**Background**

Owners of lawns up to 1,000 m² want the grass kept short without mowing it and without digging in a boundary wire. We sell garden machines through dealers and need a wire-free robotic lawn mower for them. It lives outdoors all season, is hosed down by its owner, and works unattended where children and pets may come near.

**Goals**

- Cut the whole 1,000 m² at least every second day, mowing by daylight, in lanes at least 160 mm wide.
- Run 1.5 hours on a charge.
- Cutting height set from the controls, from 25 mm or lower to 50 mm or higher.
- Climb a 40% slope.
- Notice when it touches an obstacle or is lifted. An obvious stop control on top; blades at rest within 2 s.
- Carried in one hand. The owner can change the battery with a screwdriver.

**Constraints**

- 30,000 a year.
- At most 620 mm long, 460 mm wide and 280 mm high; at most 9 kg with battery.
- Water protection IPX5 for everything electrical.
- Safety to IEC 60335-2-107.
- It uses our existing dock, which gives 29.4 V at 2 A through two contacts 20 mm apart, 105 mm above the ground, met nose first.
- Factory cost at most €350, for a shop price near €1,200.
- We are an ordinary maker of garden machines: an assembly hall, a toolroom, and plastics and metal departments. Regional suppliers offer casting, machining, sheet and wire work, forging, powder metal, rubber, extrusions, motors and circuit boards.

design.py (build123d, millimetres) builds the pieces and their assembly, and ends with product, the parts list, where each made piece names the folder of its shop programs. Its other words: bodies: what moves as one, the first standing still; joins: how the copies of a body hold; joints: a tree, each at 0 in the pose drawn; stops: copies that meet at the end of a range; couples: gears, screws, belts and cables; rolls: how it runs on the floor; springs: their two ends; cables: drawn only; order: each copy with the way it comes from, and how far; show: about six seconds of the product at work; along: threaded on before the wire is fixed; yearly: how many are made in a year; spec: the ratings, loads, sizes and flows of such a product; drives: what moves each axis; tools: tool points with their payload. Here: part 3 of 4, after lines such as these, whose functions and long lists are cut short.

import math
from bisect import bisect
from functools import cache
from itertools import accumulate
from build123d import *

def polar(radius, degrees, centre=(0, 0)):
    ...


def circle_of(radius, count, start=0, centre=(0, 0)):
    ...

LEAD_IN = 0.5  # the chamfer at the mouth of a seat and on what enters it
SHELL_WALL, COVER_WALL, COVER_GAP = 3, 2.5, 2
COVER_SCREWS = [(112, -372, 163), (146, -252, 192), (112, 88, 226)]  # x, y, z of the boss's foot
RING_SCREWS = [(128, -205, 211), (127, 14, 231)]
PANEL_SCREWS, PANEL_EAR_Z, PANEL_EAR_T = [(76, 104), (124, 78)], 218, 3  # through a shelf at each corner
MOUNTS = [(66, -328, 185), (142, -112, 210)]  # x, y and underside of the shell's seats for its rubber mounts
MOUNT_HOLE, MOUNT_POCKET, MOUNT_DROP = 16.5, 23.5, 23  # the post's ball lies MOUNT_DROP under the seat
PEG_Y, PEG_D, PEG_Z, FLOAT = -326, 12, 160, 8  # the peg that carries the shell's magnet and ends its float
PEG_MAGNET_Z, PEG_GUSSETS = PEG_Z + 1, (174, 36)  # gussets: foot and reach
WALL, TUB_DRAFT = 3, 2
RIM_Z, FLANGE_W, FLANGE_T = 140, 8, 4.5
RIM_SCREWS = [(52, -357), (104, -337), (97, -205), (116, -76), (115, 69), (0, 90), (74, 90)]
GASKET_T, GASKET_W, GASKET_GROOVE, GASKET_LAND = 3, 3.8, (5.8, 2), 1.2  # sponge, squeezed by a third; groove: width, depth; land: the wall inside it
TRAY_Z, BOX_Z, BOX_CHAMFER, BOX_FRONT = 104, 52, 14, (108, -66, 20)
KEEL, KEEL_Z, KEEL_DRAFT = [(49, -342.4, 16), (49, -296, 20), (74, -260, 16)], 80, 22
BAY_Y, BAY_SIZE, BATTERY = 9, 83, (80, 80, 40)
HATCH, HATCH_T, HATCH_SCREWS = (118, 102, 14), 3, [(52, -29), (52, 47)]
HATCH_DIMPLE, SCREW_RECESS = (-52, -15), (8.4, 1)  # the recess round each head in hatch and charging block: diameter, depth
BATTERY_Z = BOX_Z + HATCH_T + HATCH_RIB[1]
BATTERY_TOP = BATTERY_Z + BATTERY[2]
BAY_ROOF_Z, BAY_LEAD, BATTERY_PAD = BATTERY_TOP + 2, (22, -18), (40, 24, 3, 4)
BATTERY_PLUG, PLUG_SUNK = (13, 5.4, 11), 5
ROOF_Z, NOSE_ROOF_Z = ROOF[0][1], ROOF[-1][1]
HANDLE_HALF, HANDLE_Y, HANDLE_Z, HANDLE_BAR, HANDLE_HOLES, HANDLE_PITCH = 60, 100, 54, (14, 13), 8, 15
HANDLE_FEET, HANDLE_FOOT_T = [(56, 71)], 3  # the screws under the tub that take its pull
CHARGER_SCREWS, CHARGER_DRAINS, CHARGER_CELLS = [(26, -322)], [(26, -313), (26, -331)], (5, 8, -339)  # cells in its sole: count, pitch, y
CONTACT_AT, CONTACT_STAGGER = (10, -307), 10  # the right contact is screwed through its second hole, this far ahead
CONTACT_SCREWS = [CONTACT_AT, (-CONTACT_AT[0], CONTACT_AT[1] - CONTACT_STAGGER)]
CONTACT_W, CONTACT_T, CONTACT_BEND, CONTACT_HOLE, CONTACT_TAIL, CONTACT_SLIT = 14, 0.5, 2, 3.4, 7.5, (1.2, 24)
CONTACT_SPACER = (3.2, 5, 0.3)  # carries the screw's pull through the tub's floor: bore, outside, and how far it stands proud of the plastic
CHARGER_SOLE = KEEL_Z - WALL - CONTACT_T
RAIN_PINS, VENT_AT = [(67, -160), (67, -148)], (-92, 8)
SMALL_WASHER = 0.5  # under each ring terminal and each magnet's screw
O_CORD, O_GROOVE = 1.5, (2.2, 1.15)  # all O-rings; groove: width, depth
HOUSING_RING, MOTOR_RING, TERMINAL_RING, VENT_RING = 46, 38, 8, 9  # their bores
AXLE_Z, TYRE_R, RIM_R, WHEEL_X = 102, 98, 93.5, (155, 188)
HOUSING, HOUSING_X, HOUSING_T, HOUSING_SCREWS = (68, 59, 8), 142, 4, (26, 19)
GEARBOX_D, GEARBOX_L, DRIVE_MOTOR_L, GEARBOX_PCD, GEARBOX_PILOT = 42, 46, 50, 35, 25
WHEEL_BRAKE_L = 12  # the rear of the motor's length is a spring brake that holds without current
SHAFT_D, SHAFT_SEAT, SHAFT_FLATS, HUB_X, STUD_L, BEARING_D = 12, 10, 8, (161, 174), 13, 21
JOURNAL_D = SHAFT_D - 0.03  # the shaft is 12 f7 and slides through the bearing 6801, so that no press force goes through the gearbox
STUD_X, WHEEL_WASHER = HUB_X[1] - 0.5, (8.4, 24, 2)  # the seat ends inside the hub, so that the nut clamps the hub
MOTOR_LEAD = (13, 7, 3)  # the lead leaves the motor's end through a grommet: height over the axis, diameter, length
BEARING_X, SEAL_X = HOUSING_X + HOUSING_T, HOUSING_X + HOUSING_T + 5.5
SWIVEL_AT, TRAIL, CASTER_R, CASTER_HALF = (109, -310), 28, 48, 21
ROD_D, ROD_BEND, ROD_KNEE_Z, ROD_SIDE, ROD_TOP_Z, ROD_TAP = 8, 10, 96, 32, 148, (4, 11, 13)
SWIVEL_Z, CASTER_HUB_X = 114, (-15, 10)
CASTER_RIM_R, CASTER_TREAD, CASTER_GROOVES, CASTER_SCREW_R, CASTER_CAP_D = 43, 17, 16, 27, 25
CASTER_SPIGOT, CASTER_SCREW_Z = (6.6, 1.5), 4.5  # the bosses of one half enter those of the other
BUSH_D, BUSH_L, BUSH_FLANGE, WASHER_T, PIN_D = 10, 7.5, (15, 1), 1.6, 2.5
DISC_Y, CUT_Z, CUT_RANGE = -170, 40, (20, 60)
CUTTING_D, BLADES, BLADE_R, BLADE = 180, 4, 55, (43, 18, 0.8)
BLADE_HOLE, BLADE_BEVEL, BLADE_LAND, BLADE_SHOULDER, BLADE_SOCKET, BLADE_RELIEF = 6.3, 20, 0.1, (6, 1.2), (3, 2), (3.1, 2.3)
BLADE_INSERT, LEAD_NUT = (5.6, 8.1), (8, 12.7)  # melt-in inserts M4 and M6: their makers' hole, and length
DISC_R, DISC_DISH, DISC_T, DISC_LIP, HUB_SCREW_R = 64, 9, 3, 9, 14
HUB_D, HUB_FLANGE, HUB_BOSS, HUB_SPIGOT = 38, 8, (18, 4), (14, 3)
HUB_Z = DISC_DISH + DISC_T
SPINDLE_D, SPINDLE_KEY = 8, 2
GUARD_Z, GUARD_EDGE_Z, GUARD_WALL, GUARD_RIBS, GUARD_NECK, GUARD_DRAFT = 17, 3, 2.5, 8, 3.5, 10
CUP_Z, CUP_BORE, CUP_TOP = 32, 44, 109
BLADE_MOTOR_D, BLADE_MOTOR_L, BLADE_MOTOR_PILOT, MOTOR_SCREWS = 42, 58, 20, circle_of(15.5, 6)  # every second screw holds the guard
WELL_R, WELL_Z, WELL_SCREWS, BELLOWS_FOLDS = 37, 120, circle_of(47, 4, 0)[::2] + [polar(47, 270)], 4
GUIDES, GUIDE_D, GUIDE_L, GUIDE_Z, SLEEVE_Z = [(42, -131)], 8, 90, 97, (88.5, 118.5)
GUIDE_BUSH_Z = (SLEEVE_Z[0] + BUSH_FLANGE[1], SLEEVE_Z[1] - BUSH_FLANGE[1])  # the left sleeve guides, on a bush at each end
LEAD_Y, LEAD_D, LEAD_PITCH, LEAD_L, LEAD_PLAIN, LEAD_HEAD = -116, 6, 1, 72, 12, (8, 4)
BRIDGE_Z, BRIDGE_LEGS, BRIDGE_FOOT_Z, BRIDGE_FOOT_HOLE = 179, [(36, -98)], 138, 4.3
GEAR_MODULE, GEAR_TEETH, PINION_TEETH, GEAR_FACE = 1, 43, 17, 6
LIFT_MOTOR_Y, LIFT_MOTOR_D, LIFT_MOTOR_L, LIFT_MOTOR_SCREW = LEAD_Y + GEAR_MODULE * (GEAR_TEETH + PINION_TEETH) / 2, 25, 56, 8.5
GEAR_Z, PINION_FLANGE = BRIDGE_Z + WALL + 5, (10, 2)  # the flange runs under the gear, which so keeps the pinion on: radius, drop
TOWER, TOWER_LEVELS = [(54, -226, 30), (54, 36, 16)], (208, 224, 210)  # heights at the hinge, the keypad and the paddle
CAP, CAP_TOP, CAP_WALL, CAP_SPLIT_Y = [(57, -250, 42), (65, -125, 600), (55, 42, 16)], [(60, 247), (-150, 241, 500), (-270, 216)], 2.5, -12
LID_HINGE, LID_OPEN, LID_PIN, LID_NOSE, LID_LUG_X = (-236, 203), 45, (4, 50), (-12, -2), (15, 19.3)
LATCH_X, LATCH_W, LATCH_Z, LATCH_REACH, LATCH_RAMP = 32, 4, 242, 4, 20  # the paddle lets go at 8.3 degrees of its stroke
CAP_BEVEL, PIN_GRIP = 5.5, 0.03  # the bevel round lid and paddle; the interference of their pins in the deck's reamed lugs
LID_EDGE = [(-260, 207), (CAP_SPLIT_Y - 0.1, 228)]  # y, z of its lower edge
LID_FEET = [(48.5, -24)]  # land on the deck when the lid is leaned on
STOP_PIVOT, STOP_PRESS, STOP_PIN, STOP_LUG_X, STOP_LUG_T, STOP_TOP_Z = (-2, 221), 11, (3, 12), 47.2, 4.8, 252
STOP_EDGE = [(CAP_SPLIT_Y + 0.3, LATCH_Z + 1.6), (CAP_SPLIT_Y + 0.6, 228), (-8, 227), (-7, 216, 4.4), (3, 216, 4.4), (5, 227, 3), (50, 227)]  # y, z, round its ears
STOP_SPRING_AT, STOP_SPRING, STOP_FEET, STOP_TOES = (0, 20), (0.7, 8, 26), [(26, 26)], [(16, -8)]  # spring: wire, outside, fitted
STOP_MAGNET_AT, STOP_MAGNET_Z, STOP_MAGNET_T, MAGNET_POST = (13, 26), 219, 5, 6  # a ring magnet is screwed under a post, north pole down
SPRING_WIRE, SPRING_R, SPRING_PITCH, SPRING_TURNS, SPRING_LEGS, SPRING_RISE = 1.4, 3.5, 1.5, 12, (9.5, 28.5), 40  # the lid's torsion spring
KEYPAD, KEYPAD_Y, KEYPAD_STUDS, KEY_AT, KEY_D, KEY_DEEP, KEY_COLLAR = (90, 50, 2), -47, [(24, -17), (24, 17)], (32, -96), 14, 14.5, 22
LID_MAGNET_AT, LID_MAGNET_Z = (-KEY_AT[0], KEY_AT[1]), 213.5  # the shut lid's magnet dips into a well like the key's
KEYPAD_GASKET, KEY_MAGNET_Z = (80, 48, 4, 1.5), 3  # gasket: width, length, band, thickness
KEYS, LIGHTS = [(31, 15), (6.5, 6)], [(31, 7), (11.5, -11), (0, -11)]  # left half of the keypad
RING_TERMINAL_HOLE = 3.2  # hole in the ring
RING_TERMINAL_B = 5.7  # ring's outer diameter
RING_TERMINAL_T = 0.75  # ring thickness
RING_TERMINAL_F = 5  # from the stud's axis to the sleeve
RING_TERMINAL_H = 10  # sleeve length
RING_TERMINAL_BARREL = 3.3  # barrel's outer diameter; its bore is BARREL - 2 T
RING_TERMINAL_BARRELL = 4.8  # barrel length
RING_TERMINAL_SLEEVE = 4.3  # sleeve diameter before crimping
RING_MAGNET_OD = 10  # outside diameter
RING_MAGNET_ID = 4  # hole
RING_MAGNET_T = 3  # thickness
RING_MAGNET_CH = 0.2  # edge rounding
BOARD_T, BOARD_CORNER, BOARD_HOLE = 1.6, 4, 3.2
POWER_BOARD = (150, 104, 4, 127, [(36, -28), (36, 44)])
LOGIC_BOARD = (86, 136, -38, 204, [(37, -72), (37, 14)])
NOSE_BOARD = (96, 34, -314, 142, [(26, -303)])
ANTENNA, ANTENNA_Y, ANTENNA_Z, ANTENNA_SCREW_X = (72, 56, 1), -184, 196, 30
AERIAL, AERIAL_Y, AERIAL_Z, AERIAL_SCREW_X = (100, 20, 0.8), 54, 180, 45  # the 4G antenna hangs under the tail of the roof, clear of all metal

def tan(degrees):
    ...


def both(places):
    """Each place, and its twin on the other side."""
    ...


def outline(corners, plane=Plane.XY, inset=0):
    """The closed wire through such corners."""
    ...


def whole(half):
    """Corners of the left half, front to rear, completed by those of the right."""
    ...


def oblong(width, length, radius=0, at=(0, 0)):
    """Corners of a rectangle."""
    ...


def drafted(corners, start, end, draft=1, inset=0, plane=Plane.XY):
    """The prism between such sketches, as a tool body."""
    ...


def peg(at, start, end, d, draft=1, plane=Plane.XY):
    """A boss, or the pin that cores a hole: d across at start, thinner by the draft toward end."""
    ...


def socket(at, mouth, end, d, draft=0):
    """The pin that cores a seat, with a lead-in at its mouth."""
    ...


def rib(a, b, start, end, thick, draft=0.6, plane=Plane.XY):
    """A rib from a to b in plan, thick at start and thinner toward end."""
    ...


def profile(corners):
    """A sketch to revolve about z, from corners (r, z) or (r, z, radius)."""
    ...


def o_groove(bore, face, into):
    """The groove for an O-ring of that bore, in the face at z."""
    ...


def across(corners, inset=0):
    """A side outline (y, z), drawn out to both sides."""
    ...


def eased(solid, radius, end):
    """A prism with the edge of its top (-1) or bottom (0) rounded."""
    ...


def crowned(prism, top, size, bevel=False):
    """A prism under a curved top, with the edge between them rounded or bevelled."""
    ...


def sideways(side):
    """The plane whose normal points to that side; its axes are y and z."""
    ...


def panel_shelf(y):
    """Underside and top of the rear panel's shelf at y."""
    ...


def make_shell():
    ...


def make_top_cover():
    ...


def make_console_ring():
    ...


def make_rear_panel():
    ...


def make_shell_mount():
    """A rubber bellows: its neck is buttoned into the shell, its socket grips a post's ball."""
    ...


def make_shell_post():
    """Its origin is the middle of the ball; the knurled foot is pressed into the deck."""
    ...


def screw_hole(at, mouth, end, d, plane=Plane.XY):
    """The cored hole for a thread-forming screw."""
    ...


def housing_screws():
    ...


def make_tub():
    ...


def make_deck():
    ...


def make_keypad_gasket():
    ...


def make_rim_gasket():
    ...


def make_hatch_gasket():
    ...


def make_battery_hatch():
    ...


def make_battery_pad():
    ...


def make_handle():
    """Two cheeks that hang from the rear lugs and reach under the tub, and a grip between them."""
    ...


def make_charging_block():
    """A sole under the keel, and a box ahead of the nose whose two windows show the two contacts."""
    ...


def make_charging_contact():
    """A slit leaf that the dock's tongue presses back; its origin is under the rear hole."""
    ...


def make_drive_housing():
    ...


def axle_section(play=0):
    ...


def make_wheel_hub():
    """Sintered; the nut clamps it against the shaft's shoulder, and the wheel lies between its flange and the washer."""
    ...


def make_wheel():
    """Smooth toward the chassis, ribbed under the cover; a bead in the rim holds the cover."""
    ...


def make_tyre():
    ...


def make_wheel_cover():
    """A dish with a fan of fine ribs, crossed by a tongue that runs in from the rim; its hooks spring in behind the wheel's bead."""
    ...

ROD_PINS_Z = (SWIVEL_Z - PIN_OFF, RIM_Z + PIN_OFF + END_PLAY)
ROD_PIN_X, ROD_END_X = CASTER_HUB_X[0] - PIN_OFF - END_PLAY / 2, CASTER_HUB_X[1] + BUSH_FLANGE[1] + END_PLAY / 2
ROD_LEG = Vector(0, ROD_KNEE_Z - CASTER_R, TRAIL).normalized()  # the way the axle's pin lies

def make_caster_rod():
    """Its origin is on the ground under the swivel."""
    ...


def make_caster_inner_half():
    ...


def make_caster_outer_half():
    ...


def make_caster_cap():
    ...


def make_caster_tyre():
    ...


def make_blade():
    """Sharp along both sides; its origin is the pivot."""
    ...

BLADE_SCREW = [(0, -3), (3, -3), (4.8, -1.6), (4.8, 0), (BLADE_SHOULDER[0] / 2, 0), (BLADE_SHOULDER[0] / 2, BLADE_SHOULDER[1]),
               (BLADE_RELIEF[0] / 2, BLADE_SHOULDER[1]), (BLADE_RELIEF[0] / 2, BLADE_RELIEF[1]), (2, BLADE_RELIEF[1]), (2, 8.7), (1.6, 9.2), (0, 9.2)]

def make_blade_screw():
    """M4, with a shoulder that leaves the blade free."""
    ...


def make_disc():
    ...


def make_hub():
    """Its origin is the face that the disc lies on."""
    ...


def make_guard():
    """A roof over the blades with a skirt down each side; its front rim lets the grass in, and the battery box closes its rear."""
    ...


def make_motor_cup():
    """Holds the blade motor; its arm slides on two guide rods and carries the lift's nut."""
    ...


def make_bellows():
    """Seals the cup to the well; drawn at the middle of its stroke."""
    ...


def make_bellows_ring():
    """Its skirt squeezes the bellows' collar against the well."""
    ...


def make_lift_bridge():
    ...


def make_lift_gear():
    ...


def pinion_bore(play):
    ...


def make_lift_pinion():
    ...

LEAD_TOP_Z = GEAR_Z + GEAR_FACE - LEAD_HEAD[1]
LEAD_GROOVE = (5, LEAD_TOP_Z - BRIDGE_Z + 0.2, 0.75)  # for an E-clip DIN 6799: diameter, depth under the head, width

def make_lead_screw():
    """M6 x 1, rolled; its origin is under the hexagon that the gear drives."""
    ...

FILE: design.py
# ---- Console ----
def cap_body(wall=0):
    """Lid and STOP paddle share one outer shape."""
    return crowned(drafted(whole(CAP), 195, 255, 2, wall), across([(-270, 180), (60, 180), *CAP_TOP], wall), CAP_BEVEL - 0.6 * wall, bevel=True)


def side_plate(x, thick, corners, top):
    """A plate that hangs from z = top between x and x + thick, thinner below."""
    faces = [Plane(Vector(at + way * top * tan(0.6), 0, 0), x_dir=(0, 1, 0), z_dir=(1, 0, way * tan(0.6))) for at, way in ((x, 1), (x + thick, -1))]
    return Solid.make_loft([outline(corners, face) for face in faces], ruled=True)


def magnet_post(at, seat, roof):
    """Hangs from the roof, for a ring magnet and its screw."""
    return peg(at, seat, roof, MAGNET_POST, -0.6) - screw_hole(at, seat, roof - 5, 2.9)

@cache
def make_lid():
    (y, z), end = LID_HINGE, CAP_SPLIT_Y - 0.5
    eye = [(y + LID_NOSE[0], z + LID_NOSE[1]), (y + 5, z - 7, 5), (y + 7.5, z + 30), (y + LID_NOSE[0] - 0.4, z + 30)]
    with BuildPart() as lid:
        add(cap_body())
        add(across([*LID_EDGE, (end, 260), (-260, 260)]), mode=Mode.INTERSECT)
        add(cap_body(CAP_WALL) & across([(-260, 180), (end - 1.5, 180), (end - 2.8, 260), (-260, 260)]), mode=Mode.SUBTRACT)
        add([side_plate(x, 4, eye, z + 20) & cap_body(1) for x in (LID_LUG_X[1], -LID_LUG_X[1] - 4)])
        add([peg(at, TOWER_LEVELS[1] + 0.8, 243, 3.6, -1) for at in both(LID_FEET)])
        add(magnet_post(LID_MAGNET_AT, LID_MAGNET_Z + RING_MAGNET_T, 243) & cap_body(1))
        ramp = LATCH_Z - 1 - LATCH_REACH / tan(LATCH_RAMP)
        for x in (LATCH_X, -LATCH_X):  # hooks that the paddle holds down, with a steep lead-in under them
            add(drafted([(end - 1, ramp), (end, ramp), (end + LATCH_REACH, LATCH_Z - 1), (end + LATCH_REACH, LATCH_Z), (end - 1, LATCH_Z)], x - LATCH_W / 2,
                x + LATCH_W / 2, 0, plane=Plane.YZ))
        add(peg(LID_HINGE, -30, 30, LID_PIN[0] + 0.25, 0, Plane.YZ), mode=Mode.SUBTRACT)
    return lid.part


STOP_FOOT_Z = STOP_PIVOT[1] + (TOWER_LEVELS[2] - STOP_PIVOT[1] + (STOP_FEET[0][1] + 6 - STOP_PIVOT[0]) * math.sin(math.radians(STOP_PRESS))) / math.cos(math.radians(STOP_PRESS))


@cache
def make_stop_paddle():
    """Its front edge latches the lid; pressed, it first brings its magnet to the sensor, and then frees the lid."""
    start, deck = STOP_EDGE[0][0], TOWER_LEVELS[2]
    pad, (y, z) = oblong(100, 41, 12, (0, 18)), STOP_PIVOT
    cheek_edge = [(y - 3.4, z - 7), (y + 3.4, z - 7), (y + 3.9, STOP_TOP_Z - 2), (y - 3.9, STOP_TOP_Z - 2)]
    with BuildPart() as paddle:
        add(cap_body())
        add(eased(drafted(pad, 241, STOP_TOP_Z, 28), 2.5, -1))
        add([cap_body(CAP_WALL), drafted(pad, 240, STOP_TOP_Z - CAP_WALL, 28, 2.4)], mode=Mode.SUBTRACT)
        cheek = STOP_LUG_X + STOP_LUG_T  # a cheek inside each ear runs against the deck's lug
        add([side_plate(x, 4, cheek_edge, STOP_TOP_Z - 2) & cap_body(1) for x in (cheek, -cheek - 4)])
        add(across([*STOP_EDGE, (50, 260), (start + 10, 260), (start + 10, STOP_TOP_Z)]), mode=Mode.INTERSECT)
        add([peg(at, deck, 244, 3.4, -1) for at in both(STOP_TOES)])
        add([peg(at, STOP_FOOT_Z, STOP_TOP_Z - 1.5, 12, -0.6) for at in both(STOP_FEET)])  # two feet end its stroke
        add(magnet_post(STOP_MAGNET_AT, STOP_MAGNET_Z + STOP_MAGNET_T, STOP_TOP_Z - 1.5))
        add([peg(STOP_SPRING_AT, deck + STOP_SPRING[2], STOP_TOP_Z - 1.5, 8.6, -1), peg(STOP_SPRING_AT, deck + STOP_SPRING[2], deck + STOP_SPRING[2] - 3, 6, 5)])
        add([peg(at, STOP_FOOT_Z, STOP_TOP_Z - 3, 9, 0.6) for at in both(STOP_FEET)], mode=Mode.SUBTRACT)
        add(peg(STOP_SPRING_AT, deck + STOP_SPRING[2] - 3, STOP_TOP_Z - 3, 3.4, 0.6), mode=Mode.SUBTRACT)
        add(peg(STOP_PIVOT, -70, 70, STOP_PIN[0] + 0.25, 0, Plane.YZ), mode=Mode.SUBTRACT)
    return paddle.part


def make_stop_spring():
    wire, outside, fitted = STOP_SPRING
    with BuildPart() as spring:
        with BuildSketch():
            Circle(outside / 2)
            Circle(outside / 2 - wire, mode=Mode.SUBTRACT)
        extrude(amount=fitted)
    return spring.part


SPRING_LONG = SPRING_PITCH * (SPRING_TURNS + (180 - SPRING_RISE) / 360)
SPRING_ROOTS = [(0, -SPRING_R), polar(SPRING_R, SPRING_RISE + 90)]
SPRING_TIPS = [polar(leg, angle, root) for leg, angle, root in zip(SPRING_LEGS, (0, SPRING_RISE), SPRING_ROOTS)]


def make_lid_spring():
    """Along z, on the hinge pin; the coils are drawn as a plain ring."""
    with BuildPart() as spring:
        revolve(profile(oblong(SPRING_WIRE + 0.02, SPRING_LONG + SPRING_WIRE + 0.02, at=(SPRING_R, SPRING_LONG / 2))), Axis.Z)
        for root, tip, z in zip(SPRING_ROOTS, SPRING_TIPS, (0, SPRING_LONG)):
            add(Solid.make_cylinder(SPRING_WIRE / 2, math.dist(root, tip), Plane((*root, z), z_dir=Vector(tip) - Vector(root))))
    return spring.part


def make_safety_key():
    """A plug with a thumb grip and a magnet in its foot; its origin is the bottom of its socket."""
    with BuildPart() as key:
        add([peg((0, 0), KEY_DEEP, 0, KEY_D + 0.2), peg((0, 0), KEY_DEEP, KEY_DEEP + 2.5, KEY_COLLAR, 3), rib((0, -9), (0, 9), KEY_DEEP + 2, KEY_DEEP + 10, 3.4, 3)])
        seat = KEY_MAGNET_Z + RING_MAGNET_T
        add([socket((0, 0), 0, seat, RING_MAGNET_OD + 0.4, 1), screw_hole((0, 0), seat, seat + 8, 2.9)], mode=Mode.SUBTRACT)
        revolve(profile([(2.9, seat), (4.8, seat), (4.6, KEY_DEEP - 1), (3.1, KEY_DEEP - 1)]), Axis.Z, mode=Mode.SUBTRACT)
    return key.part


# ---- Boards, bare ----
def board_holes(board):
    return [(x, y - board[2]) for x, y in both(board[4])]


def bare_board(board):
    with BuildPart() as plate:
        with BuildSketch():
            RectangleRounded(board[0], board[1], BOARD_CORNER)
            with Locations(*board_holes(board)):
                Circle(BOARD_HOLE / 2, mode=Mode.SUBTRACT)
        extrude(amount=BOARD_T)
    return plate.part


def make_power_board():
    return bare_board(POWER_BOARD)


def make_logic_board():
    return bare_board(LOGIC_BOARD)


def make_nose_board():
    return bare_board(NOSE_BOARD)


# ---- Bought units ----
def make_gearmotor():
    """Brushless motor with Hall sensors, a spring brake and a three-stage planetary gear; z as on the axle."""
    r, back = GEARBOX_D / 2, HOUSING_X - GEARBOX_L
    end = back - DRIVE_MOTOR_L
    with BuildPart() as motor:
        revolve(profile([(0, end), (r - 2, end), (r - 1, end + 1), (r - 1, end + WHEEL_BRAKE_L), (r - 0.5, end + WHEEL_BRAKE_L), (r - 0.5, back), (r, back), (r, back + 8),
            (r - 0.4, back + 8), (r - 0.4, HOUSING_X - 10), (r, HOUSING_X - 10), (r, HOUSING_X), (GEARBOX_PILOT / 2, HOUSING_X),
            (GEARBOX_PILOT / 2, HOUSING_X + 1.5), (SHAFT_D / 2 + 0.03, HOUSING_X + 1.5), (SHAFT_D / 2 + 0.03, HOUSING_X - 16), (0, HOUSING_X - 16)]), Axis.Z)
        add(peg((0, MOTOR_LEAD[0]), end, end - MOTOR_LEAD[2], MOTOR_LEAD[1], 10))
        add([peg(at, HOUSING_X, HOUSING_X - 8, 3, 0) for at in circle_of(GEARBOX_PCD / 2, 4, 45)], mode=Mode.SUBTRACT)
    return motor.part


def make_gearmotor_shaft():
    """A shoulder, a seat with two flats for the wheel's hub, and a stud."""
    with BuildPart() as shaft:
        add(peg((0, 0), HOUSING_X - 16, HUB_X[0], JOURNAL_D, 0))
        extrude(axle_section().moved(Pos(0, 0, HUB_X[0])), STUD_X - HUB_X[0])
        chamfer(shaft.faces().sort_by(Axis.Z)[-1].edges().filter_by(GeomType.CIRCLE), LEAD_IN)
        add(peg((0, 0), STUD_X, STUD_X + STUD_L, 8, 0))
        chamfer(shaft.faces().sort_by(Axis.Z)[-1].edges(), LEAD_IN)
    return shaft.part


def make_blade_motor():
    r, face = BLADE_MOTOR_D / 2, CUP_Z + WALL
    top = face + BLADE_MOTOR_L
    with BuildPart() as motor:
        revolve(profile([(5.03, face - 2.5), (BLADE_MOTOR_PILOT / 2, face - 2.5), (BLADE_MOTOR_PILOT / 2, face), (r, face), (r, face + 10),
            (r - 0.5, face + 10), (r - 0.5, top - 14), (r, top - 14), (r, top - 2), (r - 2, top), (0, top), (0, top - 6), (5.03, top - 6)]), Axis.Z)
        add([peg(at, face, face + 8, 4, 0) for at in MOTOR_SCREWS], mode=Mode.SUBTRACT)
    return motor.part


def make_blade_motor_shaft():
    shoulder, end = HUB_Z + HUB_FLANGE + HUB_BOSS[1], DISC_DISH + 0.5
    with BuildPart() as shaft:
        add([peg((0, 0), shoulder, CUP_Z + WALL + BLADE_MOTOR_L - 6, 10, 0), peg((0, 0), shoulder, end, SPINDLE_D - 0.03, 0)])
        with Locations((SPINDLE_D / 2 - 0.2, 0, (shoulder + end) / 2)):
            Box(SPINDLE_KEY, SPINDLE_KEY - 0.04, 10)
        chamfer(shaft.faces().sort_by(Axis.Z)[0].edges(), LEAD_IN)
        add(peg((0, 0), end, end + 12, 4, 0), mode=Mode.SUBTRACT)
    return shaft.part


def make_lift_motor():
    """Gear motor of 25 mm with a pulse counter at its end; its face is z = 0."""
    r, end = LIFT_MOTOR_D / 2, -LIFT_MOTOR_L
    with BuildPart() as motor:
        revolve(profile([(0, end), (r - 1, end), (r - 1, end + 6), (r - 0.3, end + 6), (r - 0.3, -21), (r, -21), (r, 0), (3.5, 0), (3.5, 2.5), (2.03, 2.5),
            (2.03, -8), (0, -8)]), Axis.Z)
        add([peg(at, 0, -7, 3, 0) for at in both([(LIFT_MOTOR_SCREW, 0)])], mode=Mode.SUBTRACT)
    return motor.part


def make_lift_motor_shaft():
    with BuildPart() as shaft:
        flat = GEAR_Z - PINION_FLANGE[1] - BRIDGE_Z
        add(peg((0, 0), -8, flat, 4, 0))
        extrude(pinion_bore(0).moved(Pos(0, 0, flat)), GEAR_FACE)
    return shaft.part


def make_battery():
    """Seven cells 18650 and their protection board in a case, with a socket in its top."""
    with BuildPart() as pack:
        with BuildSketch():
            RectangleRounded(*BATTERY[:2], 7)
        extrude(amount=BATTERY[2])
        chamfer(pack.edges().filter_by(Plane.XY), 1.5)
        add(drafted(oblong(*BATTERY_PLUG[:2], 2, (BAY_LEAD[0], BAY_LEAD[1] - BAY_Y)), BATTERY[2], BATTERY[2] - PLUG_SUNK, 0, 0.02), mode=Mode.SUBTRACT)
    return pack.part


def make_battery_plug():
    with BuildPart() as plug:
        with BuildSketch():
            RectangleRounded(*BATTERY_PLUG[:2], 2)
        extrude(amount=BATTERY_PLUG[2])
    return plug.part


def make_ring_terminal_terminal():
    with BuildPart() as terminal:
        with BuildSketch():
            Circle(RING_TERMINAL_B / 2)
            with Locations((RING_TERMINAL_F / 2 - 0.1, 0)):
                Rectangle(RING_TERMINAL_F - 0.2, 0.85 * RING_TERMINAL_BARREL)  # the neck, which runs into the barrel
            Circle(RING_TERMINAL_HOLE / 2, mode=Mode.SUBTRACT)
        extrude(amount=RING_TERMINAL_T)
        with BuildSketch(Plane.YZ.offset(RING_TERMINAL_F - 0.8)):
            with Locations((0, RING_TERMINAL_BARREL / 2)):
                Circle(RING_TERMINAL_BARREL / 2)
                Circle(RING_TERMINAL_BARREL / 2 - RING_TERMINAL_T, mode=Mode.SUBTRACT)
        extrude(amount=RING_TERMINAL_BARRELL)
    return terminal.part


def make_ring_terminal_sleeve():
    with BuildPart() as sleeve:
        with BuildSketch(Plane.YZ.offset(RING_TERMINAL_F)):
            with Locations((0, RING_TERMINAL_BARREL / 2)):
                Circle(RING_TERMINAL_SLEEVE / 2)
                Circle(RING_TERMINAL_BARREL / 2 + 0.03, mode=Mode.SUBTRACT)
        extrude(amount=RING_TERMINAL_H)
        fillet(sleeve.edges().filter_by(GeomType.CIRCLE).group_by(Axis.X)[-1].sort_by(SortBy.RADIUS)[-1], 0.2)
    return sleeve.part


def make_ring_magnet_magnet(thick=RING_MAGNET_T):
    with BuildPart() as magnet:
        Cylinder(RING_MAGNET_OD / 2, thick, align=(Align.CENTER, Align.CENTER, Align.MIN))
        Cylinder(RING_MAGNET_ID / 2, thick, align=(Align.CENTER, Align.CENTER, Align.MIN), mode=Mode.SUBTRACT)
        fillet(magnet.edges().filter_by(GeomType.CIRCLE), RING_MAGNET_CH)
    return magnet.part


def make_keypad():
    """A membrane with four keys and five lights, on a backing plate with studs."""
    with BuildPart() as pad:
        with BuildSketch() as film:
            Trapezoid(KEYPAD[0], KEYPAD[1], 86)
            fillet(film.vertices(), 2)
        extrude(amount=KEYPAD[2])
        add([peg(at, KEYPAD[2], KEYPAD[2] + 0.6, d, 30) for at, d in [*((p, 11) for p in both(KEYS)), *((p, 2.4) for p in both(LIGHTS))]])
        add([peg(at, 0, -8, 3, 0) for at in both(KEYPAD_STUDS)])
    return pad.part


def make_antenna():
    """A stacked ceramic patch on its ground plane, with an amplifier that is fed through the coax."""
    with BuildPart() as antenna:
        with BuildSketch():
            RectangleRounded(*ANTENNA[:2], 4)
            with Locations(*both([(ANTENNA_SCREW_X, 0)])):
                Circle(1.6, mode=Mode.SUBTRACT)
        extrude(amount=-ANTENNA[2])
        add([drafted(oblong(45, 45, 3), 0, 4, 0), drafted(oblong(35, 35, 3), 4, 8, 0)])
    return antenna.part


def make_aerial():
    """A printed dipole for the modem."""
    with BuildPart() as aerial:
        with BuildSketch():
            RectangleRounded(*AERIAL[:2], 2)
            with Locations(*both([(AERIAL_SCREW_X, 0)])):
                Circle(BOARD_HOLE / 2, mode=Mode.SUBTRACT)
        extrude(amount=-AERIAL[2])
    return aerial.part


def make_breather():
    with BuildPart() as vent:
        revolve(profile([(3.1, -7), (3.7, -7), (4.5, -WALL - 0.5), (4.5, -WALL), (4, -WALL), (4, 0), (7, 0), (7, 3, 1.5), (0, 3), (0, 1), (3.1, 1)]), Axis.Z)
        revolve(o_groove(VENT_RING, 0, 1), Axis.Z, mode=Mode.SUBTRACT)
    return vent.part


# ---- Standard parts ----
PAN_HEADS = {2.9: (5.5, 2.4), 3: (5.6, 2.4), 3.5: (6.6, 2.9), 4: (8, 3.1), 4.2: (8, 3.5)}


@cache
def make_screw(d, length):
    """A pan head screw; those that form their own thread are pointed."""
    head, high = PAN_HEADS[d]
    tip = [(0.4 * d, -length), (d / 2, 0.12 * d - length)] if d == int(d) else [(0.1 * d, -length), (d / 2, 0.8 * d - length)]
    with BuildPart() as screw:
        revolve(profile([(0, -length), *tip, (d / 2, 0), (head / 2, 0), (head / 2, high, 0.55 * high), (0, high)]), Axis.Z)
        add([drafted(oblong(w, l), high, 0.4 * high, 0) for w, l in ((d, 0.22 * d), (0.22 * d, d))], mode=Mode.SUBTRACT)
    return screw.part


@cache
def make_ring(bore, outside, start, end, lead_in=0):
    """A washer, bearing ring or insert; without a bore, a pin."""
    with BuildPart() as ring:
        revolve(profile(oblong((outside - bore) / 2, end - start, at=((outside + bore) / 4, (start + end) / 2))), Axis.Z)
        if lead_in:
            chamfer(ring.edges().filter_by(GeomType.CIRCLE).group_by(SortBy.RADIUS)[-1], lead_in)
    return ring.part


@cache
def make_nut(d, flats, high, collar=0):
    with BuildPart() as nut:
        with BuildSketch():
            RegularPolygon(flats / 2, 6, major_radius=False)
        extrude(amount=high)
        if collar:
            add(peg((0, 0), high, high + collar, flats - 0.8, 20))
        Cylinder(d / 2, 40, mode=Mode.SUBTRACT)
    return nut.part


def make_bush():
    """Its origin is the flange's bearing face."""
    with BuildPart() as bush:
        revolve(profile([(4.04, BUSH_FLANGE[1] - BUSH_L), (BUSH_D / 2, BUSH_FLANGE[1] - BUSH_L), (BUSH_D / 2, 0), (BUSH_FLANGE[0] / 2, 0),
            (BUSH_FLANGE[0] / 2, BUSH_FLANGE[1]), (4.04, BUSH_FLANGE[1])]), Axis.Z)
    return bush.part


def make_shaft_seal():
    with BuildPart() as seal:
        revolve(profile([(JOURNAL_D / 2, 1), (7.6, 1), (7.6, 4.6), (9.6, 4.6), (9.6, 0), (11, 0), (11, 7), (JOURNAL_D / 2, 7), (7, 5.6), (6.6, 3)]), Axis.Z)
    return seal.part


@cache
def make_o_ring(bore):
    with BuildPart() as ring:
        Torus((bore + O_CORD) / 2, O_CORD / 2)
    return ring.part


def make_e_clip():
    with BuildPart() as clip:
        with BuildSketch():
            Circle(5.5)
            Circle(LEAD_GROOVE[0] / 2, mode=Mode.SUBTRACT)
            with Locations((0, 4)):
                Rectangle(4.2, 8, mode=Mode.SUBTRACT)
        extrude(amount=0.7)
    return clip.part


# ---- Places ----
FLIP = Rot(0, 180, 0)  # turns a screw to point up
SIDES = (1, -1)  # left, right
AXLES = [Pos(0, 0, AXLE_Z) * Location(sideways(side)) for side in SIDES]
COVER_TURNS = (20, -55)
SWIVELS = [Pos(side * SWIVEL_AT[0], SWIVEL_AT[1], 0) for side in SIDES]
CASTERS = [swivel * Pos(0, TRAIL, CASTER_R) * Location(sideways(1)) for swivel in SWIVELS]
CUTTER = Pos(0, DISC_Y, CUT_Z)
PIVOTS = [CUTTER * Rot(0, 0, 360 * k / BLADES) * Pos(BLADE_R, 0, 0) for k in range(BLADES)]
LEAD = Pos(0, LEAD_Y, 0) * Rot(0, 0, 90)
LIFT_MOTOR = Pos(0, LIFT_MOTOR_Y, BRIDGE_Z)
BALLS = [(x, y, z - MOUNT_DROP) for x, y, z in both(MOUNTS)]
KEY_Z = TOWER_LEVELS[1] - KEY_DEEP
MAGNET_SEATS = [Pos(*KEY_AT, KEY_Z + KEY_MAGNET_Z), Pos(0, PEG_Y, PEG_MAGNET_Z - RING_MAGNET_T), Pos(*LID_MAGNET_AT, LID_MAGNET_Z)]
STOP_SEAT = Pos(*STOP_MAGNET_AT, STOP_MAGNET_Z)
LID_COIL = Pos(-SPRING_LONG / 2, *LID_HINGE) * Location(sideways(1))


def up(places, z):
    return [Pos(p[0], p[1], z) * FLIP for p in places]


def down(places, z):
    return [Pos(p[0], p[1], z) for p in places]


TERMINALS = [at * Rot(0, 0, turn) for at, turn in zip(down(CONTACT_SCREWS, KEEL_Z + WALL) + up(RAIN_PINS, ROOF_Z - WALL), (90, 90, 55, 90))]
SQUEEZE = (GASKET_T - GASKET_GROOVE[1]) / 2

if __name__ == "__main__":
    short, long, rim_screw = make_screw(2.9, 9.5), make_screw(3.5, 13), make_screw(4.2, 16)
    washer, pin, bush = make_ring(8.4, 16, 0, WASHER_T), make_ring(1.5, PIN_D, -6, 6, 0.3), make_bush()
    mount, post, contact, blade, blade_screw = make_shell_mount(), make_shell_post(), make_charging_contact(), make_blade(), make_blade_screw()
    housing, gearmotor, output, seal, o_ring = make_drive_housing(), make_gearmotor(), make_gearmotor_shaft(), make_shaft_seal(), make_o_ring(HOUSING_RING)
    rod, cap, large_washer, wheel_hub = make_caster_rod(), make_caster_cap(), make_ring(4.3, 12, 0, 1), make_wheel_hub()
    terminal, sleeve, ring_magnet, small_washer = make_ring_terminal_terminal(), make_ring_terminal_sleeve(), make_ring_magnet_magnet(), make_ring(3.2, 7, 0,
        SMALL_WASHER)
    assembly = Compound(children=[
        Location() * make_tub(),  # Tub-1
        Location() * make_deck(),  # Deck-1
        Pos(0, 0, RIM_Z - GASKET_GROOVE[1] - SQUEEZE) * make_rim_gasket(),  # Rim gasket-1
        *[at * rim_screw for at in up(both(RIM_SCREWS[:-1]), RIM_Z - FLANGE_T)],  # Rim screw
        Location() * make_handle(),  # Handle-1
        *[at * make_screw(4.2, 19) for at in up(both(RIM_SCREWS[-1:]), RIM_Z - FLANGE_T - 3.5)],  # Handle screw
        *[at * long for at in up(both(HANDLE_FEET), HANDLE_Z)],  # Foot screw
        Pos(0, BAY_Y, BATTERY_Z) * make_battery(),  # Battery-1
        Pos(*BAY_LEAD, BATTERY_TOP - PLUG_SUNK) * make_battery_plug(),  # Battery plug-1
        Pos(0, BAY_Y + 4, BATTERY_TOP) * make_battery_pad(),  # Battery pad-1
        Pos(0, 0, BOX_Z + HATCH_T - SQUEEZE) * make_hatch_gasket(),  # Hatch gasket-1
        Location() * make_battery_hatch(),  # Battery hatch-1
        *[at * long for at in up(both(HATCH_SCREWS), BOX_Z + SCREW_RECESS[1])],  # Hatch screw
        Location() * make_charging_block(),  # Charging block-1
        *[at * contact for at in down(both([CONTACT_AT]), KEEL_Z - CONTACT_T)],  # Charging contact
        *[at * long for at in up(both(CHARGER_SCREWS), CHARGER_SOLE + SCREW_RECESS[1])],  # Block screw
        *[at * make_o_ring(TERMINAL_RING) for at in down(CONTACT_SCREWS, KEEL_Z + O_GROOVE[1] / 2)],  # Terminal seal
        *[at * make_screw(3, 10) for at in up(CONTACT_SCREWS, KEEL_Z - CONTACT_T)],  # Terminal screw
        *[at * make_ring(*CONTACT_SPACER[:2], 0, WALL) for at in down(CONTACT_SCREWS, KEEL_Z)],  # Terminal spacer
        *[at * make_screw(3, 10) for at in down(RAIN_PINS, ROOF_Z)],  # Rain electrode
        *[at * small_washer for at in TERMINALS],  # Terminal washer
        *[at * Pos(0, 0, SMALL_WASHER) * terminal for at in TERMINALS],  # Ring terminal
        *[at * Pos(0, 0, SMALL_WASHER) * sleeve for at in TERMINALS],  # Terminal sleeve
        *[at * Pos(0, 0, SMALL_WASHER + RING_TERMINAL_T) * make_nut(3, 5.5, 2.4, 1.6) for at in TERMINALS],  # Terminal nut
        Pos(*VENT_AT, ROOF_Z) * make_breather(),  # Breather-1
        Pos(*VENT_AT, ROOF_Z + O_GROOVE[1] / 2) * make_o_ring(VENT_RING),  # Breather seal-1
        Pos(0, POWER_BOARD[2], POWER_BOARD[3]) * make_power_board(),  # Power board-1
        Pos(0, LOGIC_BOARD[2], LOGIC_BOARD[3]) * FLIP * make_logic_board(),  # Logic board-1
        Pos(0, NOSE_BOARD[2], NOSE_BOARD[3]) * FLIP * make_nose_board(),  # Nose board-1
        Pos(0, ANTENNA_Y, ANTENNA_Z) * make_antenna(),  # Antenna-1
        Pos(0, AERIAL_Y, AERIAL_Z) * make_aerial(),  # Aerial-1
        *[at * short for at in down(both(POWER_BOARD[4]), POWER_BOARD[3] + BOARD_T) + up(both(LOGIC_BOARD[4]), LOGIC_BOARD[3] - BOARD_T)],  # Board screw
        *[at * short for at in up(both(NOSE_BOARD[4]), NOSE_BOARD[3] - BOARD_T) + up(both([(ANTENNA_SCREW_X, ANTENNA_Y)]), ANTENNA_Z - ANTENNA[2])],  # Board screw
        *[at * short for at in up(both([(AERIAL_SCREW_X, AERIAL_Y)]), AERIAL_Z - AERIAL[2])],  # Board screw
        # wheel drives
        *[axle * housing for axle in AXLES],  # Drive housing
        *[axle * Pos(0, 0, HOUSING_X + O_GROOVE[1] / 2) * o_ring for axle in AXLES],  # Housing seal
        *[axle * Pos(*at, BEARING_X) * make_screw(4.2, 13) for axle in AXLES for at in housing_screws()],  # Housing screw
        *[axle * gearmotor for axle in AXLES],  # Gearmotor
        *[axle * output for axle in AXLES],  # Gearmotor shaft
        *[axle * Pos(*at, BEARING_X) * make_screw(3, 10) for axle in AXLES for at in circle_of(GEARBOX_PCD / 2, 4, 45)],  # Gearmotor screw
        *[axle * Pos(0, 0, BEARING_X) * make_ring(15.1, BEARING_D, 0, 5, 0.3) for axle in AXLES],  # Bearing outer ring
        *[axle * Pos(0, 0, BEARING_X) * make_ring(SHAFT_D, 14.9, 0, 5) for axle in AXLES],  # Bearing inner ring
        *[axle * Pos(0, 0, SEAL_X) * seal for axle in AXLES],  # Shaft seal
        *[axle * make_wheel() for axle in AXLES],  # Wheel
        *[axle * make_tyre() for axle in AXLES],  # Tyre
        *[axle * wheel_hub for axle in AXLES],  # Wheel hub
        *[axle * Pos(0, 0, HUB_X[1]) * make_ring(*WHEEL_WASHER[:2], 0, WHEEL_WASHER[2]) for axle in AXLES],  # Wheel washer
        *[axle * Pos(0, 0, HUB_X[1] + WHEEL_WASHER[2]) * make_nut(8, 13, 6.8, 2.4) for axle in AXLES],  # Wheel nut
        *[axle * Rot(0, 0, turn) * make_wheel_cover() for axle, turn in zip(AXLES, COVER_TURNS)],  # Wheel cover
        # casters
        *[swivel * rod for swivel in SWIVELS],  # Caster rod
        *[swivel * at * bush for swivel in SWIVELS for at in (Pos(0, 0, SWIVEL_Z) * FLIP, Pos(0, 0, RIM_Z))],  # Swivel bush
        *[swivel * Pos(0, 0, z + way * PIN_D / 2 - (way < 0) * WASHER_T) * washer for swivel in SWIVELS for z, way in zip(ROD_PINS_Z, (1, -1))],  # Swivel washer
        *[swivel * Pos(0, 0, z) * Rot(0, 90, 0) * pin for swivel in SWIVELS for z in ROD_PINS_Z],  # Swivel pin
        *[caster * Pos(0, 0, ROD_PIN_X + PIN_D / 2) * washer for caster in CASTERS],  # Axle washer
        *[swivel * Location(Plane((ROD_PIN_X, TRAIL, CASTER_R), z_dir=ROD_LEG)) * pin for swivel in SWIVELS],  # Axle pin
        *[caster * Pos(0, 0, ROD_END_X) * large_washer for caster in CASTERS],  # End washer
        *[caster * Pos(0, 0, ROD_END_X + 1) * make_screw(4, 10) for caster in CASTERS],  # Axle screw
        *[caster * FLIP * make_caster_inner_half() for caster in CASTERS],  # Caster inner half
        *[caster * make_caster_outer_half() for caster in CASTERS],  # Caster outer half
        *[caster * make_caster_tyre() for caster in CASTERS],  # Caster tyre
        *[caster * at * bush for caster in CASTERS for at in (Pos(0, 0, CASTER_HUB_X[0]) * FLIP, Pos(0, 0, CASTER_HUB_X[1]))],  # Axle bush
        *[caster * at * long for caster in CASTERS for at in down(circle_of(CASTER_SCREW_R, 3, 90), CASTER_SCREW_Z)],  # Caster screw
        *[caster * cap for caster in CASTERS],  # Caster cap
        # cutting unit and lift
        CUTTER * make_motor_cup(),  # Motor cup-1
        CUTTER * Pos(0, 0, CUP_Z + WALL - O_GROOVE[1] / 2) * make_o_ring(MOTOR_RING),  # Motor seal-1
        CUTTER * make_blade_motor(),  # Blade motor-1
        CUTTER * make_blade_motor_shaft(),  # Blade motor shaft-1
        CUTTER * make_guard(),  # Guard-1
        *[CUTTER * at * make_screw(4, 10) for at in up(MOTOR_SCREWS[::2], CUP_Z)],  # Motor screw
        *[CUTTER * at * make_screw(4, 12) for at in up(MOTOR_SCREWS[1::2], CUP_Z - GUARD_NECK)],  # Guard screw

        CUTTER * Pos(0, 0, HUB_Z) * make_hub(),  # Hub-1
        CUTTER * Pos(0, 0, DISC_DISH - 1) * large_washer,  # Hub washer-1
        CUTTER * make_disc(),  # Disc-1
        *[CUTTER * at * make_screw(4, 10) for at in up([(0, 0)], DISC_DISH - 1) + up(circle_of(HUB_SCREW_R, 4), DISC_DISH)],  # Hub screw
        *[pivot * Pos(0, 0, BLADE_SHOULDER[1]) * FLIP * make_ring(4, BLADE_INSERT[0], -BLADE_INSERT[1], 0) for pivot in PIVOTS],  # Blade insert
        *[pivot * blade for pivot in PIVOTS],  # Blade
        *[pivot * blade_screw for pivot in PIVOTS],  # Blade screw
        CUTTER * make_bellows(),  # Bellows-1
        Pos(0, DISC_Y, WELL_Z + 1) * make_bellows_ring(),  # Bellows ring-1
        *[Pos(0, DISC_Y, 0) * at * long for at in down(WELL_SCREWS, WELL_Z + 4)],  # Well screw
        *[at * make_ring(0, GUIDE_D, 0, GUIDE_L, LEAD_IN) for at in down(both(GUIDES), GUIDE_Z)],  # Guide rod
        *[at * bush for at in up(GUIDES, CUT_Z + GUIDE_BUSH_Z[0]) + down(GUIDES, CUT_Z + GUIDE_BUSH_Z[1])],  # Guide bush
        Pos(0, LEAD_Y, CUT_Z + CUP_TOP) * make_ring(LEAD_D, LEAD_NUT[0], -LEAD_NUT[1], 0),  # Lead nut-1
        LEAD * Pos(0, 0, LEAD_TOP_Z) * make_lead_screw(),  # Lead screw-1
        LEAD * Pos(0, 0, LEAD_TOP_Z - LEAD_GROOVE[1] - 0.7) * make_e_clip(),  # Lead clip-1
        LEAD * Pos(0, 0, GEAR_Z) * make_lift_gear(),  # Lift gear-1
        Location() * make_lift_bridge(),  # Lift bridge-1
        *[at * long for at in down(both(BRIDGE_LEGS), BRIDGE_FOOT_Z + 3)],  # Bridge screw
        LIFT_MOTOR * make_lift_motor(),  # Lift motor-1
        LIFT_MOTOR * Rot(0, 0, 90) * make_lift_motor_shaft(),  # Lift motor shaft-1
        Pos(0, LIFT_MOTOR_Y, GEAR_Z) * Rot(0, 0, 90) * make_lift_pinion(),  # Lift pinion-1
        *[LIFT_MOTOR * at * make_screw(3, 8) for at in down(both([(LIFT_MOTOR_SCREW, 0)]), WALL)],  # Lift motor screw
        # console
        Location() * make_lid(),  # Lid-1
        Pos(-LID_PIN[1] / 2, *LID_HINGE) * Location(sideways(1)) * make_ring(0, LID_PIN[0], 0, LID_PIN[1], 0.4),  # Lid pin-1
        LID_COIL * make_lid_spring(),  # Lid spring-1
        Location() * make_stop_paddle(),  # Stop paddle-1
        *[Pos(side * (STOP_LUG_X - 2.6), *STOP_PIVOT) * Location(sideways(side)) * make_ring(0, STOP_PIN[0], 0, STOP_PIN[1], 0.3) for side in SIDES],  # Stop pin
        Pos(*STOP_SPRING_AT, TOWER_LEVELS[2]) * make_stop_spring(),  # Stop spring-1
        Pos(0, KEYPAD_Y, TOWER_LEVELS[1] - KEYPAD_GASKET[3] * 5 / 6) * make_keypad_gasket(),  # Keypad gasket-1
        Pos(0, KEYPAD_Y, TOWER_LEVELS[1]) * make_keypad(),  # Keypad-1
        *[Pos(0, KEYPAD_Y, 0) * at * make_nut(3, 5.5, 2.4, 1.6) for at in up(both(KEYPAD_STUDS), TOWER_LEVELS[1] - WALL)],  # Keypad nut
        Pos(*KEY_AT, KEY_Z) * make_safety_key(),  # Safety key-1
        STOP_SEAT * make_ring_magnet_magnet(STOP_MAGNET_T),  # Stop magnet-1
        STOP_SEAT * Pos(0, 0, -SMALL_WASHER) * FLIP * make_screw(2.9, 13),  # Stop screw-1
        *[at * ring_magnet for at in MAGNET_SEATS],  # Ring magnet
        *[at * FLIP * small_washer for at in [*MAGNET_SEATS, STOP_SEAT]],  # Magnet washer
        *[at * Pos(0, 0, -SMALL_WASHER) * FLIP * short for at in MAGNET_SEATS],  # Magnet screw
        # shell
        *[Pos(at) * post for at in BALLS],  # Shell post
        *[Pos(at) * mount for at in both(MOUNTS)],  # Shell mount
        Location() * make_shell(),  # Shell-1
        Location() * make_top_cover(),  # Top cover-1
        Location() * make_console_ring(),  # Console ring-1
        Location() * make_rear_panel(),  # Rear panel-1
        *[Pos(x, y, z - SHELL_WALL) * FLIP * long for x, y, z in both(COVER_SCREWS + RING_SCREWS)],  # Shell screw
        *[Pos(x, y, panel_shelf(y)[0]) * FLIP * long for x, y in both(PANEL_SCREWS)],  # Panel screw
    ])


# ---- The product ----
def copies(name, *numbers):
    return [f"{name}-{n}" for n in numbers]


def first(name, count, start=1):
    return copies(name, *range(start, start + count))


def made(name, material, finish, **words):
    return {name: {"folder": name.lower().replace(" ", "_"), "material": material, "finish": finish, **words}}


def tapped(places, d, pitch, start, end, male=False):
    return [{"male": male, "d": d, "pitch": pitch, "from": [*at, start], "to": [*at, end]} for at in places]


def put(names, way=None, travel=60, **words):
    return {"put": [names] if isinstance(names, str) else names, **({"from": list(way), "travel": travel} if way else {}), **words}


UP, DOWN = (0, 0, 1), (0, 0, -1)
GREY, BLACK, CHASSIS, STEEL, FOAM = "#4b4b4e plastic", "#19191b plastic", "#38393c plastic", "stainless steel", "dark grey foam"
DRIVE_UNIT = "brushless gear motor 42 mm, 24 V 12 W, three stages 150:1, 34 rpm, 2.5 N m, Hall sensors, 24 V spring-applied brake 0.03 N m on the motor's shaft"
BLADE_UNIT = "brushless motor 42 mm, 24 V 45 W, 2850 rpm, 0.15 N m, Hall sensors, two sealed ball bearings"
LIFT_UNIT = "gear motor 25 mm, 24 V 2 W, 300 rpm, 0.05 N m, encoder"
TERMINAL_UNIT = "crimp ring terminal M3, red, 0.5-1.5 mm2"
TAPPING_35 = {"bought": "TAPPING 3.5x13", "finish": STEEL}
BUSH = {"bought": "flanged plain bush 8 x 10 x 7.5, flange 15, plastic", "material": "acetal (POM)", "finish": "grey plastic", "grams": 0.5}
SEALING_SCREW = {"bought": "sealing screw M3 x 10, pan head with an O-ring under it, stainless", "material": "stainless steel 304", "finish": STEEL,
    "grams": 0.9, "threads": tapped([(0, 0)], 3, 0.5, 0, -10, male=True)}
SPRING_PIN = {"bought": "slotted spring pin ISO 8752 2.5 x 12, stainless", "material": "stainless steel 304", "finish": STEEL, "grams": 0.3}

pieces = {
    **made("Shell", "PP-GF30", GREY), **made("Rear panel", "PP-GF30", GREY), **made("Console ring", "ASA", "#77787b plastic"),
        **made("Top cover", "PP", "#f7b500 plastic"),
    **made("Shell mount", "rubber EPDM", "black rubber"), **made("Shell post", "stainless steel 304", STEEL),
    **made("Tub", "PP-GF30", CHASSIS), **made("Deck", "PP-GF30", BLACK), **made("Handle", "PP-GF30", CHASSIS), **made("Battery hatch", "PP-GF30", CHASSIS),
    # Gaskets and pad are closed-cell EPDM sponge
    **made("Rim gasket", "foam", FOAM), **made("Hatch gasket", "foam", FOAM), **made("Keypad gasket", "foam", FOAM), **made("Battery pad", "foam", FOAM),
    **made("Charging block", "PA6-GF30", CHASSIS), **made("Charging contact", "phosphor bronze", "gold", flexible=True),
    **made("Drive housing", "PA6-GF30", BLACK), **made("Wheel", "PP", BLACK), **made("Tyre", "TPE", "black rubber"), **made("Wheel cover", "PP", BLACK),
    **made("Wheel hub", "sintered stainless steel", STEEL),
    **made("Caster rod", "stainless steel 304", STEEL, threads=[{"male": False, "d": ROD_TAP[0], "pitch": 0.7, "from": [ROD_END_X, TRAIL, CASTER_R],
        "to": [ROD_END_X - ROD_TAP[1], TRAIL, CASTER_R]}]),
    **made("Caster tyre", "TPE", "#55585e plastic"),
    **made("Caster inner half", "PP", "#6a6c6e plastic"), **made("Caster outer half", "PP", "#6a6c6e plastic"), **made("Caster cap", "PP", "#6a6c6e plastic"),
    **made("Motor cup", "PA6-GF30", BLACK), **made("Guard", "PP", BLACK), **made("Disc", "PA6-GF30", BLACK), **made("Blade", "steel C45", "zinc steel"),
    **made("Hub", "aluminium 6061-T6", "aluminium", threads=tapped(circle_of(HUB_SCREW_R, 4), 4, 0.7, 0, HUB_FLANGE)),
    **made("Blade screw", "bolt steel 23MnB4", "zinc steel", threads=[{"male": True, "d": 4, "pitch": 0.7, "from": [0, 0, BLADE_RELIEF[1]],
        "to": [0, 0, BLADE_SCREW[-1][1]]}]),
    **made("Bellows", "rubber EPDM", "black rubber"), **made("Bellows ring", "PA6-GF30", BLACK), **made("Lift bridge", "PA6-GF30", BLACK),
    **made("Lead screw", "stainless steel 304", STEEL, threads=[{"male": True, "d": LEAD_D, "pitch": LEAD_PITCH, "from": [0, 0, -LEAD_PLAIN], "to": [0, 0, -LEAD_L]}]),
    **made("Lift gear", "acetal (POM)", "white plastic"), **made("Lift pinion", "PA6", "white plastic"),
    **made("Lid", "PC", "#101114 plastic"), **made("Stop paddle", "ASA", "#e0301e plastic"), **made("Safety key", "ASA", "#e0301e plastic"),
    **made("Lid spring", "stainless spring steel 301", STEEL), **made("Stop spring", "stainless steel 304", STEEL),
    **made("Power board", "FR4", "green"), **made("Logic board", "FR4", "green"), **made("Nose board", "FR4", "green"),
    "Gearmotor": {"bought": DRIVE_UNIT, "material": "steel", "finish": "zinc steel", "grams": 580,
        "threads": tapped(circle_of(GEARBOX_PCD / 2, 4, 45), 3, 0.5, HOUSING_X, HOUSING_X - 8)},
    "Gearmotor shaft": {"bought": DRIVE_UNIT, "material": "steel", "finish": "steel", "grams": 45,
        "threads": [{"male": True, "d": 8, "pitch": 1.25, "from": [0, 0, STUD_X], "to": [0, 0, STUD_X + STUD_L]}]},
    "Blade motor": {"bought": BLADE_UNIT, "material": "steel", "finish": "aluminium", "grams": 385,
        "threads": tapped(MOTOR_SCREWS, 4, 0.7, CUP_Z + WALL, CUP_Z + WALL + 8)},
    "Blade motor shaft": {"bought": BLADE_UNIT, "material": "steel", "finish": "steel", "grams": 42,
        "threads": tapped([(0, 0)], 4, 0.7, DISC_DISH + 0.5, DISC_DISH + 12.5)},
    "Lift motor": {"bought": LIFT_UNIT, "material": "steel", "finish": "zinc steel", "grams": 92, "threads": tapped(both([(LIFT_MOTOR_SCREW, 0)]), 3, 0.5, 0, -7)},
    "Lift motor shaft": {"bought": LIFT_UNIT, "material": "steel", "finish": "steel", "grams": 1.9},
    "Battery": {"bought": "lithium-ion battery pack 25.2 V 2.5 Ah, 7 cells 18650, with protection board and thermistor", "material": "ABS",
        "finish": "#2456a4 plastic", "grams": 430},
    "Keypad": {"bought": "sealed membrane keypad on a backing plate with M3 studs, 4 keys, 5 lights", "material": "PET", "finish": "#2c3a47 plastic",
        "grams": 14, "threads": tapped(both(KEYPAD_STUDS), 3, 0.5, 0, -8, male=True)},
    "Antenna": {"bought": "active GNSS patch antenna L1/L2 on ground plane, 28 dB, 3.3 V 15 mA, U.FL lead", "material": "ceramic", "finish": "#d8cfb8 plastic",
        "grams": 75},
    "Aerial": {"bought": "printed LTE antenna 100 x 20, 698 to 2690 MHz, U.FL lead", "material": "FR4", "finish": BLACK, "grams": 4},
    "Breather": {"bought": "snap-in membrane vent 8 mm, IP67", "material": "PA6", "finish": BLACK, "grams": 1},
    "Battery plug": {"bought": "keyed cable plug, 3 poles, 15 A", "material": "PA6", "finish": "yellow plastic", "grams": 1.5},
    "Ring terminal": {"bought": TERMINAL_UNIT, "material": "copper, tinned", "finish": "tin", "grams": 0.42},
    "Terminal sleeve": {"bought": TERMINAL_UNIT, "material": "pvc", "finish": "red plastic", "grams": 0.08},
    "Ring magnet": {"bought": "ring magnet 10 x 4 x 3, magnetised along, neodymium N48H", "material": "neodymium magnet", "finish": "nickel", "grams": 1.48},
    "Stop magnet": {"bought": "ring magnet 10 x 4 x 5, magnetised along, north face marked, neodymium", "material": "neodymium magnet", "finish": "nickel", "grams": 2.47},
    "Terminal spacer": {"bought": "round spacer M3 x 3, bore 3.2, outside 5, tinned brass", "material": "brass", "finish": "tin", "grams": 0.3},
    **{name: SEALING_SCREW for name in ("Terminal screw", "Rain electrode", "Gearmotor screw")},  # drawn without the ring in their heads
    "Shaft seal": {"bought": "rotary shaft seal 12 x 22 x 7, type AS, nbr", "material": "rubber", "finish": "black rubber", "grams": 4.1},
    **{name: {"bought": f"ORING {bore}x{O_CORD}"} for name, bore in (("Housing seal", HOUSING_RING), ("Motor seal", MOTOR_RING),
        ("Terminal seal", TERMINAL_RING), ("Breather seal", VENT_RING))},
    "Bearing outer ring": {"bought": "BEARING 6801"}, "Bearing inner ring": {"bought": "BEARING 6801"},
    "Swivel bush": BUSH, "Axle bush": BUSH, "Guide bush": BUSH, "Swivel pin": SPRING_PIN, "Axle pin": SPRING_PIN,
    **{name: {"bought": "ISO7089 M8", "finish": STEEL} for name in ("Swivel washer", "Axle washer")},
    "Wheel washer": {"bought": "large washer ISO 7093 M8", "material": "stainless steel 304", "finish": STEEL, "grams": 6.3},
    **{name: {"bought": "large washer ISO 7093 M4", "material": "stainless steel 304", "finish": STEEL, "grams": 0.8} for name in ("Hub washer", "End washer")},
    "Terminal washer": {"bought": "ISO7089 M3", "finish": STEEL}, "Magnet washer": {"bought": "NYLON M3"},
    "Wheel nut": {"bought": "ISO7040 M8", "finish": STEEL}, **{name: {"bought": "ISO10511 M3", "finish": STEEL} for name in ("Terminal nut", "Keypad nut")},
    "Blade insert": {"bought": "heat-set insert M4 x 8.1, 6.3 over its knurl, for a hole of 5.6", "material": "brass", "finish": "brass", "grams": 1.0,
        "threads": tapped([(0, 0)], 4, 0.7, 0, -BLADE_INSERT[1])},
    "Lead nut": {"bought": "heat-set insert M6 x 12.7, 8.7 over its knurl, for a hole of 8.0", "material": "brass", "finish": "brass", "grams": 2.9,
        "threads": tapped([(0, 0)], LEAD_D, LEAD_PITCH, 0, -LEAD_NUT[1])},
    "Lead clip": {"bought": "DIN6799 5"},
    **{name: {"bought": f"ISO2338 {d}x{long}", "finish": STEEL} for name, (d, long) in {"Guide rod": (GUIDE_D, GUIDE_L), "Lid pin": LID_PIN, "Stop pin": STOP_PIN}.items()},
    **{name: TAPPING_35 for name in ("Hatch screw", "Block screw", "Caster screw", "Well screw", "Bridge screw", "Shell screw", "Panel screw", "Foot screw")},
    # Screws that go into metal carry a locking patch
    **{name: {"bought": size, "finish": STEEL} for name, size in {
        "Rim screw": "TAPPING 4.2x16", "Handle screw": "TAPPING 4.2x19", "Housing screw": "TAPPING 4.2x13", "Board screw": "TAPPING 2.9x9.5",
            "Magnet screw": "TAPPING 2.9x9.5", "Stop screw": "TAPPING 2.9x13",
        "Lift motor screw": "ISO7045 M3x8", "Motor screw": "ISO7045 M4x10", "Guard screw": "ISO7045 M4x12", "Hub screw": "ISO7045 M4x10",
            "Axle screw": "ISO7045 M4x10"}.items()},
}

bodies = {
    "chassis": ["Tub-1"],
    "shell": ["Shell-1", "Top cover-1", "Console ring-1", "Rear panel-1", "Ring magnet-2", "Magnet washer-2", "Magnet screw-2", *first("Shell mount", 4),
        *first("Shell screw", 10), *first("Panel screw", 4)],
    "cutter": ["Motor cup-1", "Motor seal-1", "Blade motor-1", "Guard-1", "Lead nut-1", *first("Guide bush", 2), *first("Motor screw", 3), *first("Guard screw", 3)],
    "disc": ["Blade motor shaft-1", "Hub-1", "Hub washer-1", "Disc-1", *first("Hub screw", 5), *first("Blade insert", BLADES), *first("Blade screw", BLADES)],
    **{f"blade {n}": [f"Blade-{n}"] for n in range(1, BLADES + 1)},
    "lead screw": ["Lead screw-1", "Lead clip-1", "Lift gear-1"],
    "lift pinion": ["Lift motor shaft-1", "Lift pinion-1"],
    "lid": ["Lid-1", "Ring magnet-3", "Magnet washer-3", "Magnet screw-3"],
    "stop": ["Stop paddle-1", "Stop magnet-1", "Magnet washer-4", "Stop screw-1"],
    "key": ["Safety key-1", "Ring magnet-1", "Magnet washer-1", "Magnet screw-1"],
}
joints = [
    {"name": "height", "type": "slide", "on": "chassis", "moves": "cutter", "at": [0, GUIDES[0][1], CUT_Z + CUP_TOP], "axis": UP,
        "range": [z - CUT_Z for z in CUT_RANGE]},
    {"name": "disc", "type": "hinge", "on": "cutter", "moves": "disc", "at": [0, DISC_Y, CUT_Z + CUP_Z], "axis": DOWN},
    *({"name": f"blade {n}", "type": "hinge", "on": "disc", "moves": f"blade {n}", "at": list(pivot.position), "axis": UP} for n, pivot in enumerate(PIVOTS, 1)),
    {"name": "lead screw", "type": "hinge", "on": "chassis", "moves": "lead screw", "at": [0, LEAD_Y, BRIDGE_Z], "axis": UP},
    {"name": "lift pinion", "type": "hinge", "on": "chassis", "moves": "lift pinion", "at": [0, LIFT_MOTOR_Y, BRIDGE_Z], "axis": UP},
    # The shell floats on its rubber mounts as far to either side as fore and aft, and can be lifted
    {"name": "bump", "type": "slide", "on": "chassis", "moves": "shell", "at": [0, PEG_Y, PEG_Z], "axis": [0, 1, 0], "range": [-FLOAT, FLOAT]},
    {"name": "stop", "type": "hinge", "on": "chassis", "moves": "stop", "at": [0, *STOP_PIVOT], "axis": [-1, 0, 0], "range": [0, STOP_PRESS]},
    {"name": "lid", "type": "hinge", "on": "chassis", "moves": "lid", "at": [0, *LID_HINGE], "axis": [1, 0, 0], "range": [0, LID_OPEN],
        "after": {"stop": STOP_PRESS}, "holds_by": ["Stop paddle-1", "Lid-1"]},
    # The key stays in by its weight, and the shut lid bars its way out
    {"name": "key", "type": "slide", "on": "chassis", "moves": "key", "at": [*KEY_AT, KEY_Z], "axis": UP, "range": [0, 20], "comes_out": True,
        "holds_by": "hand", "after": {"stop": STOP_PRESS, "lid": LID_OPEN}},
]
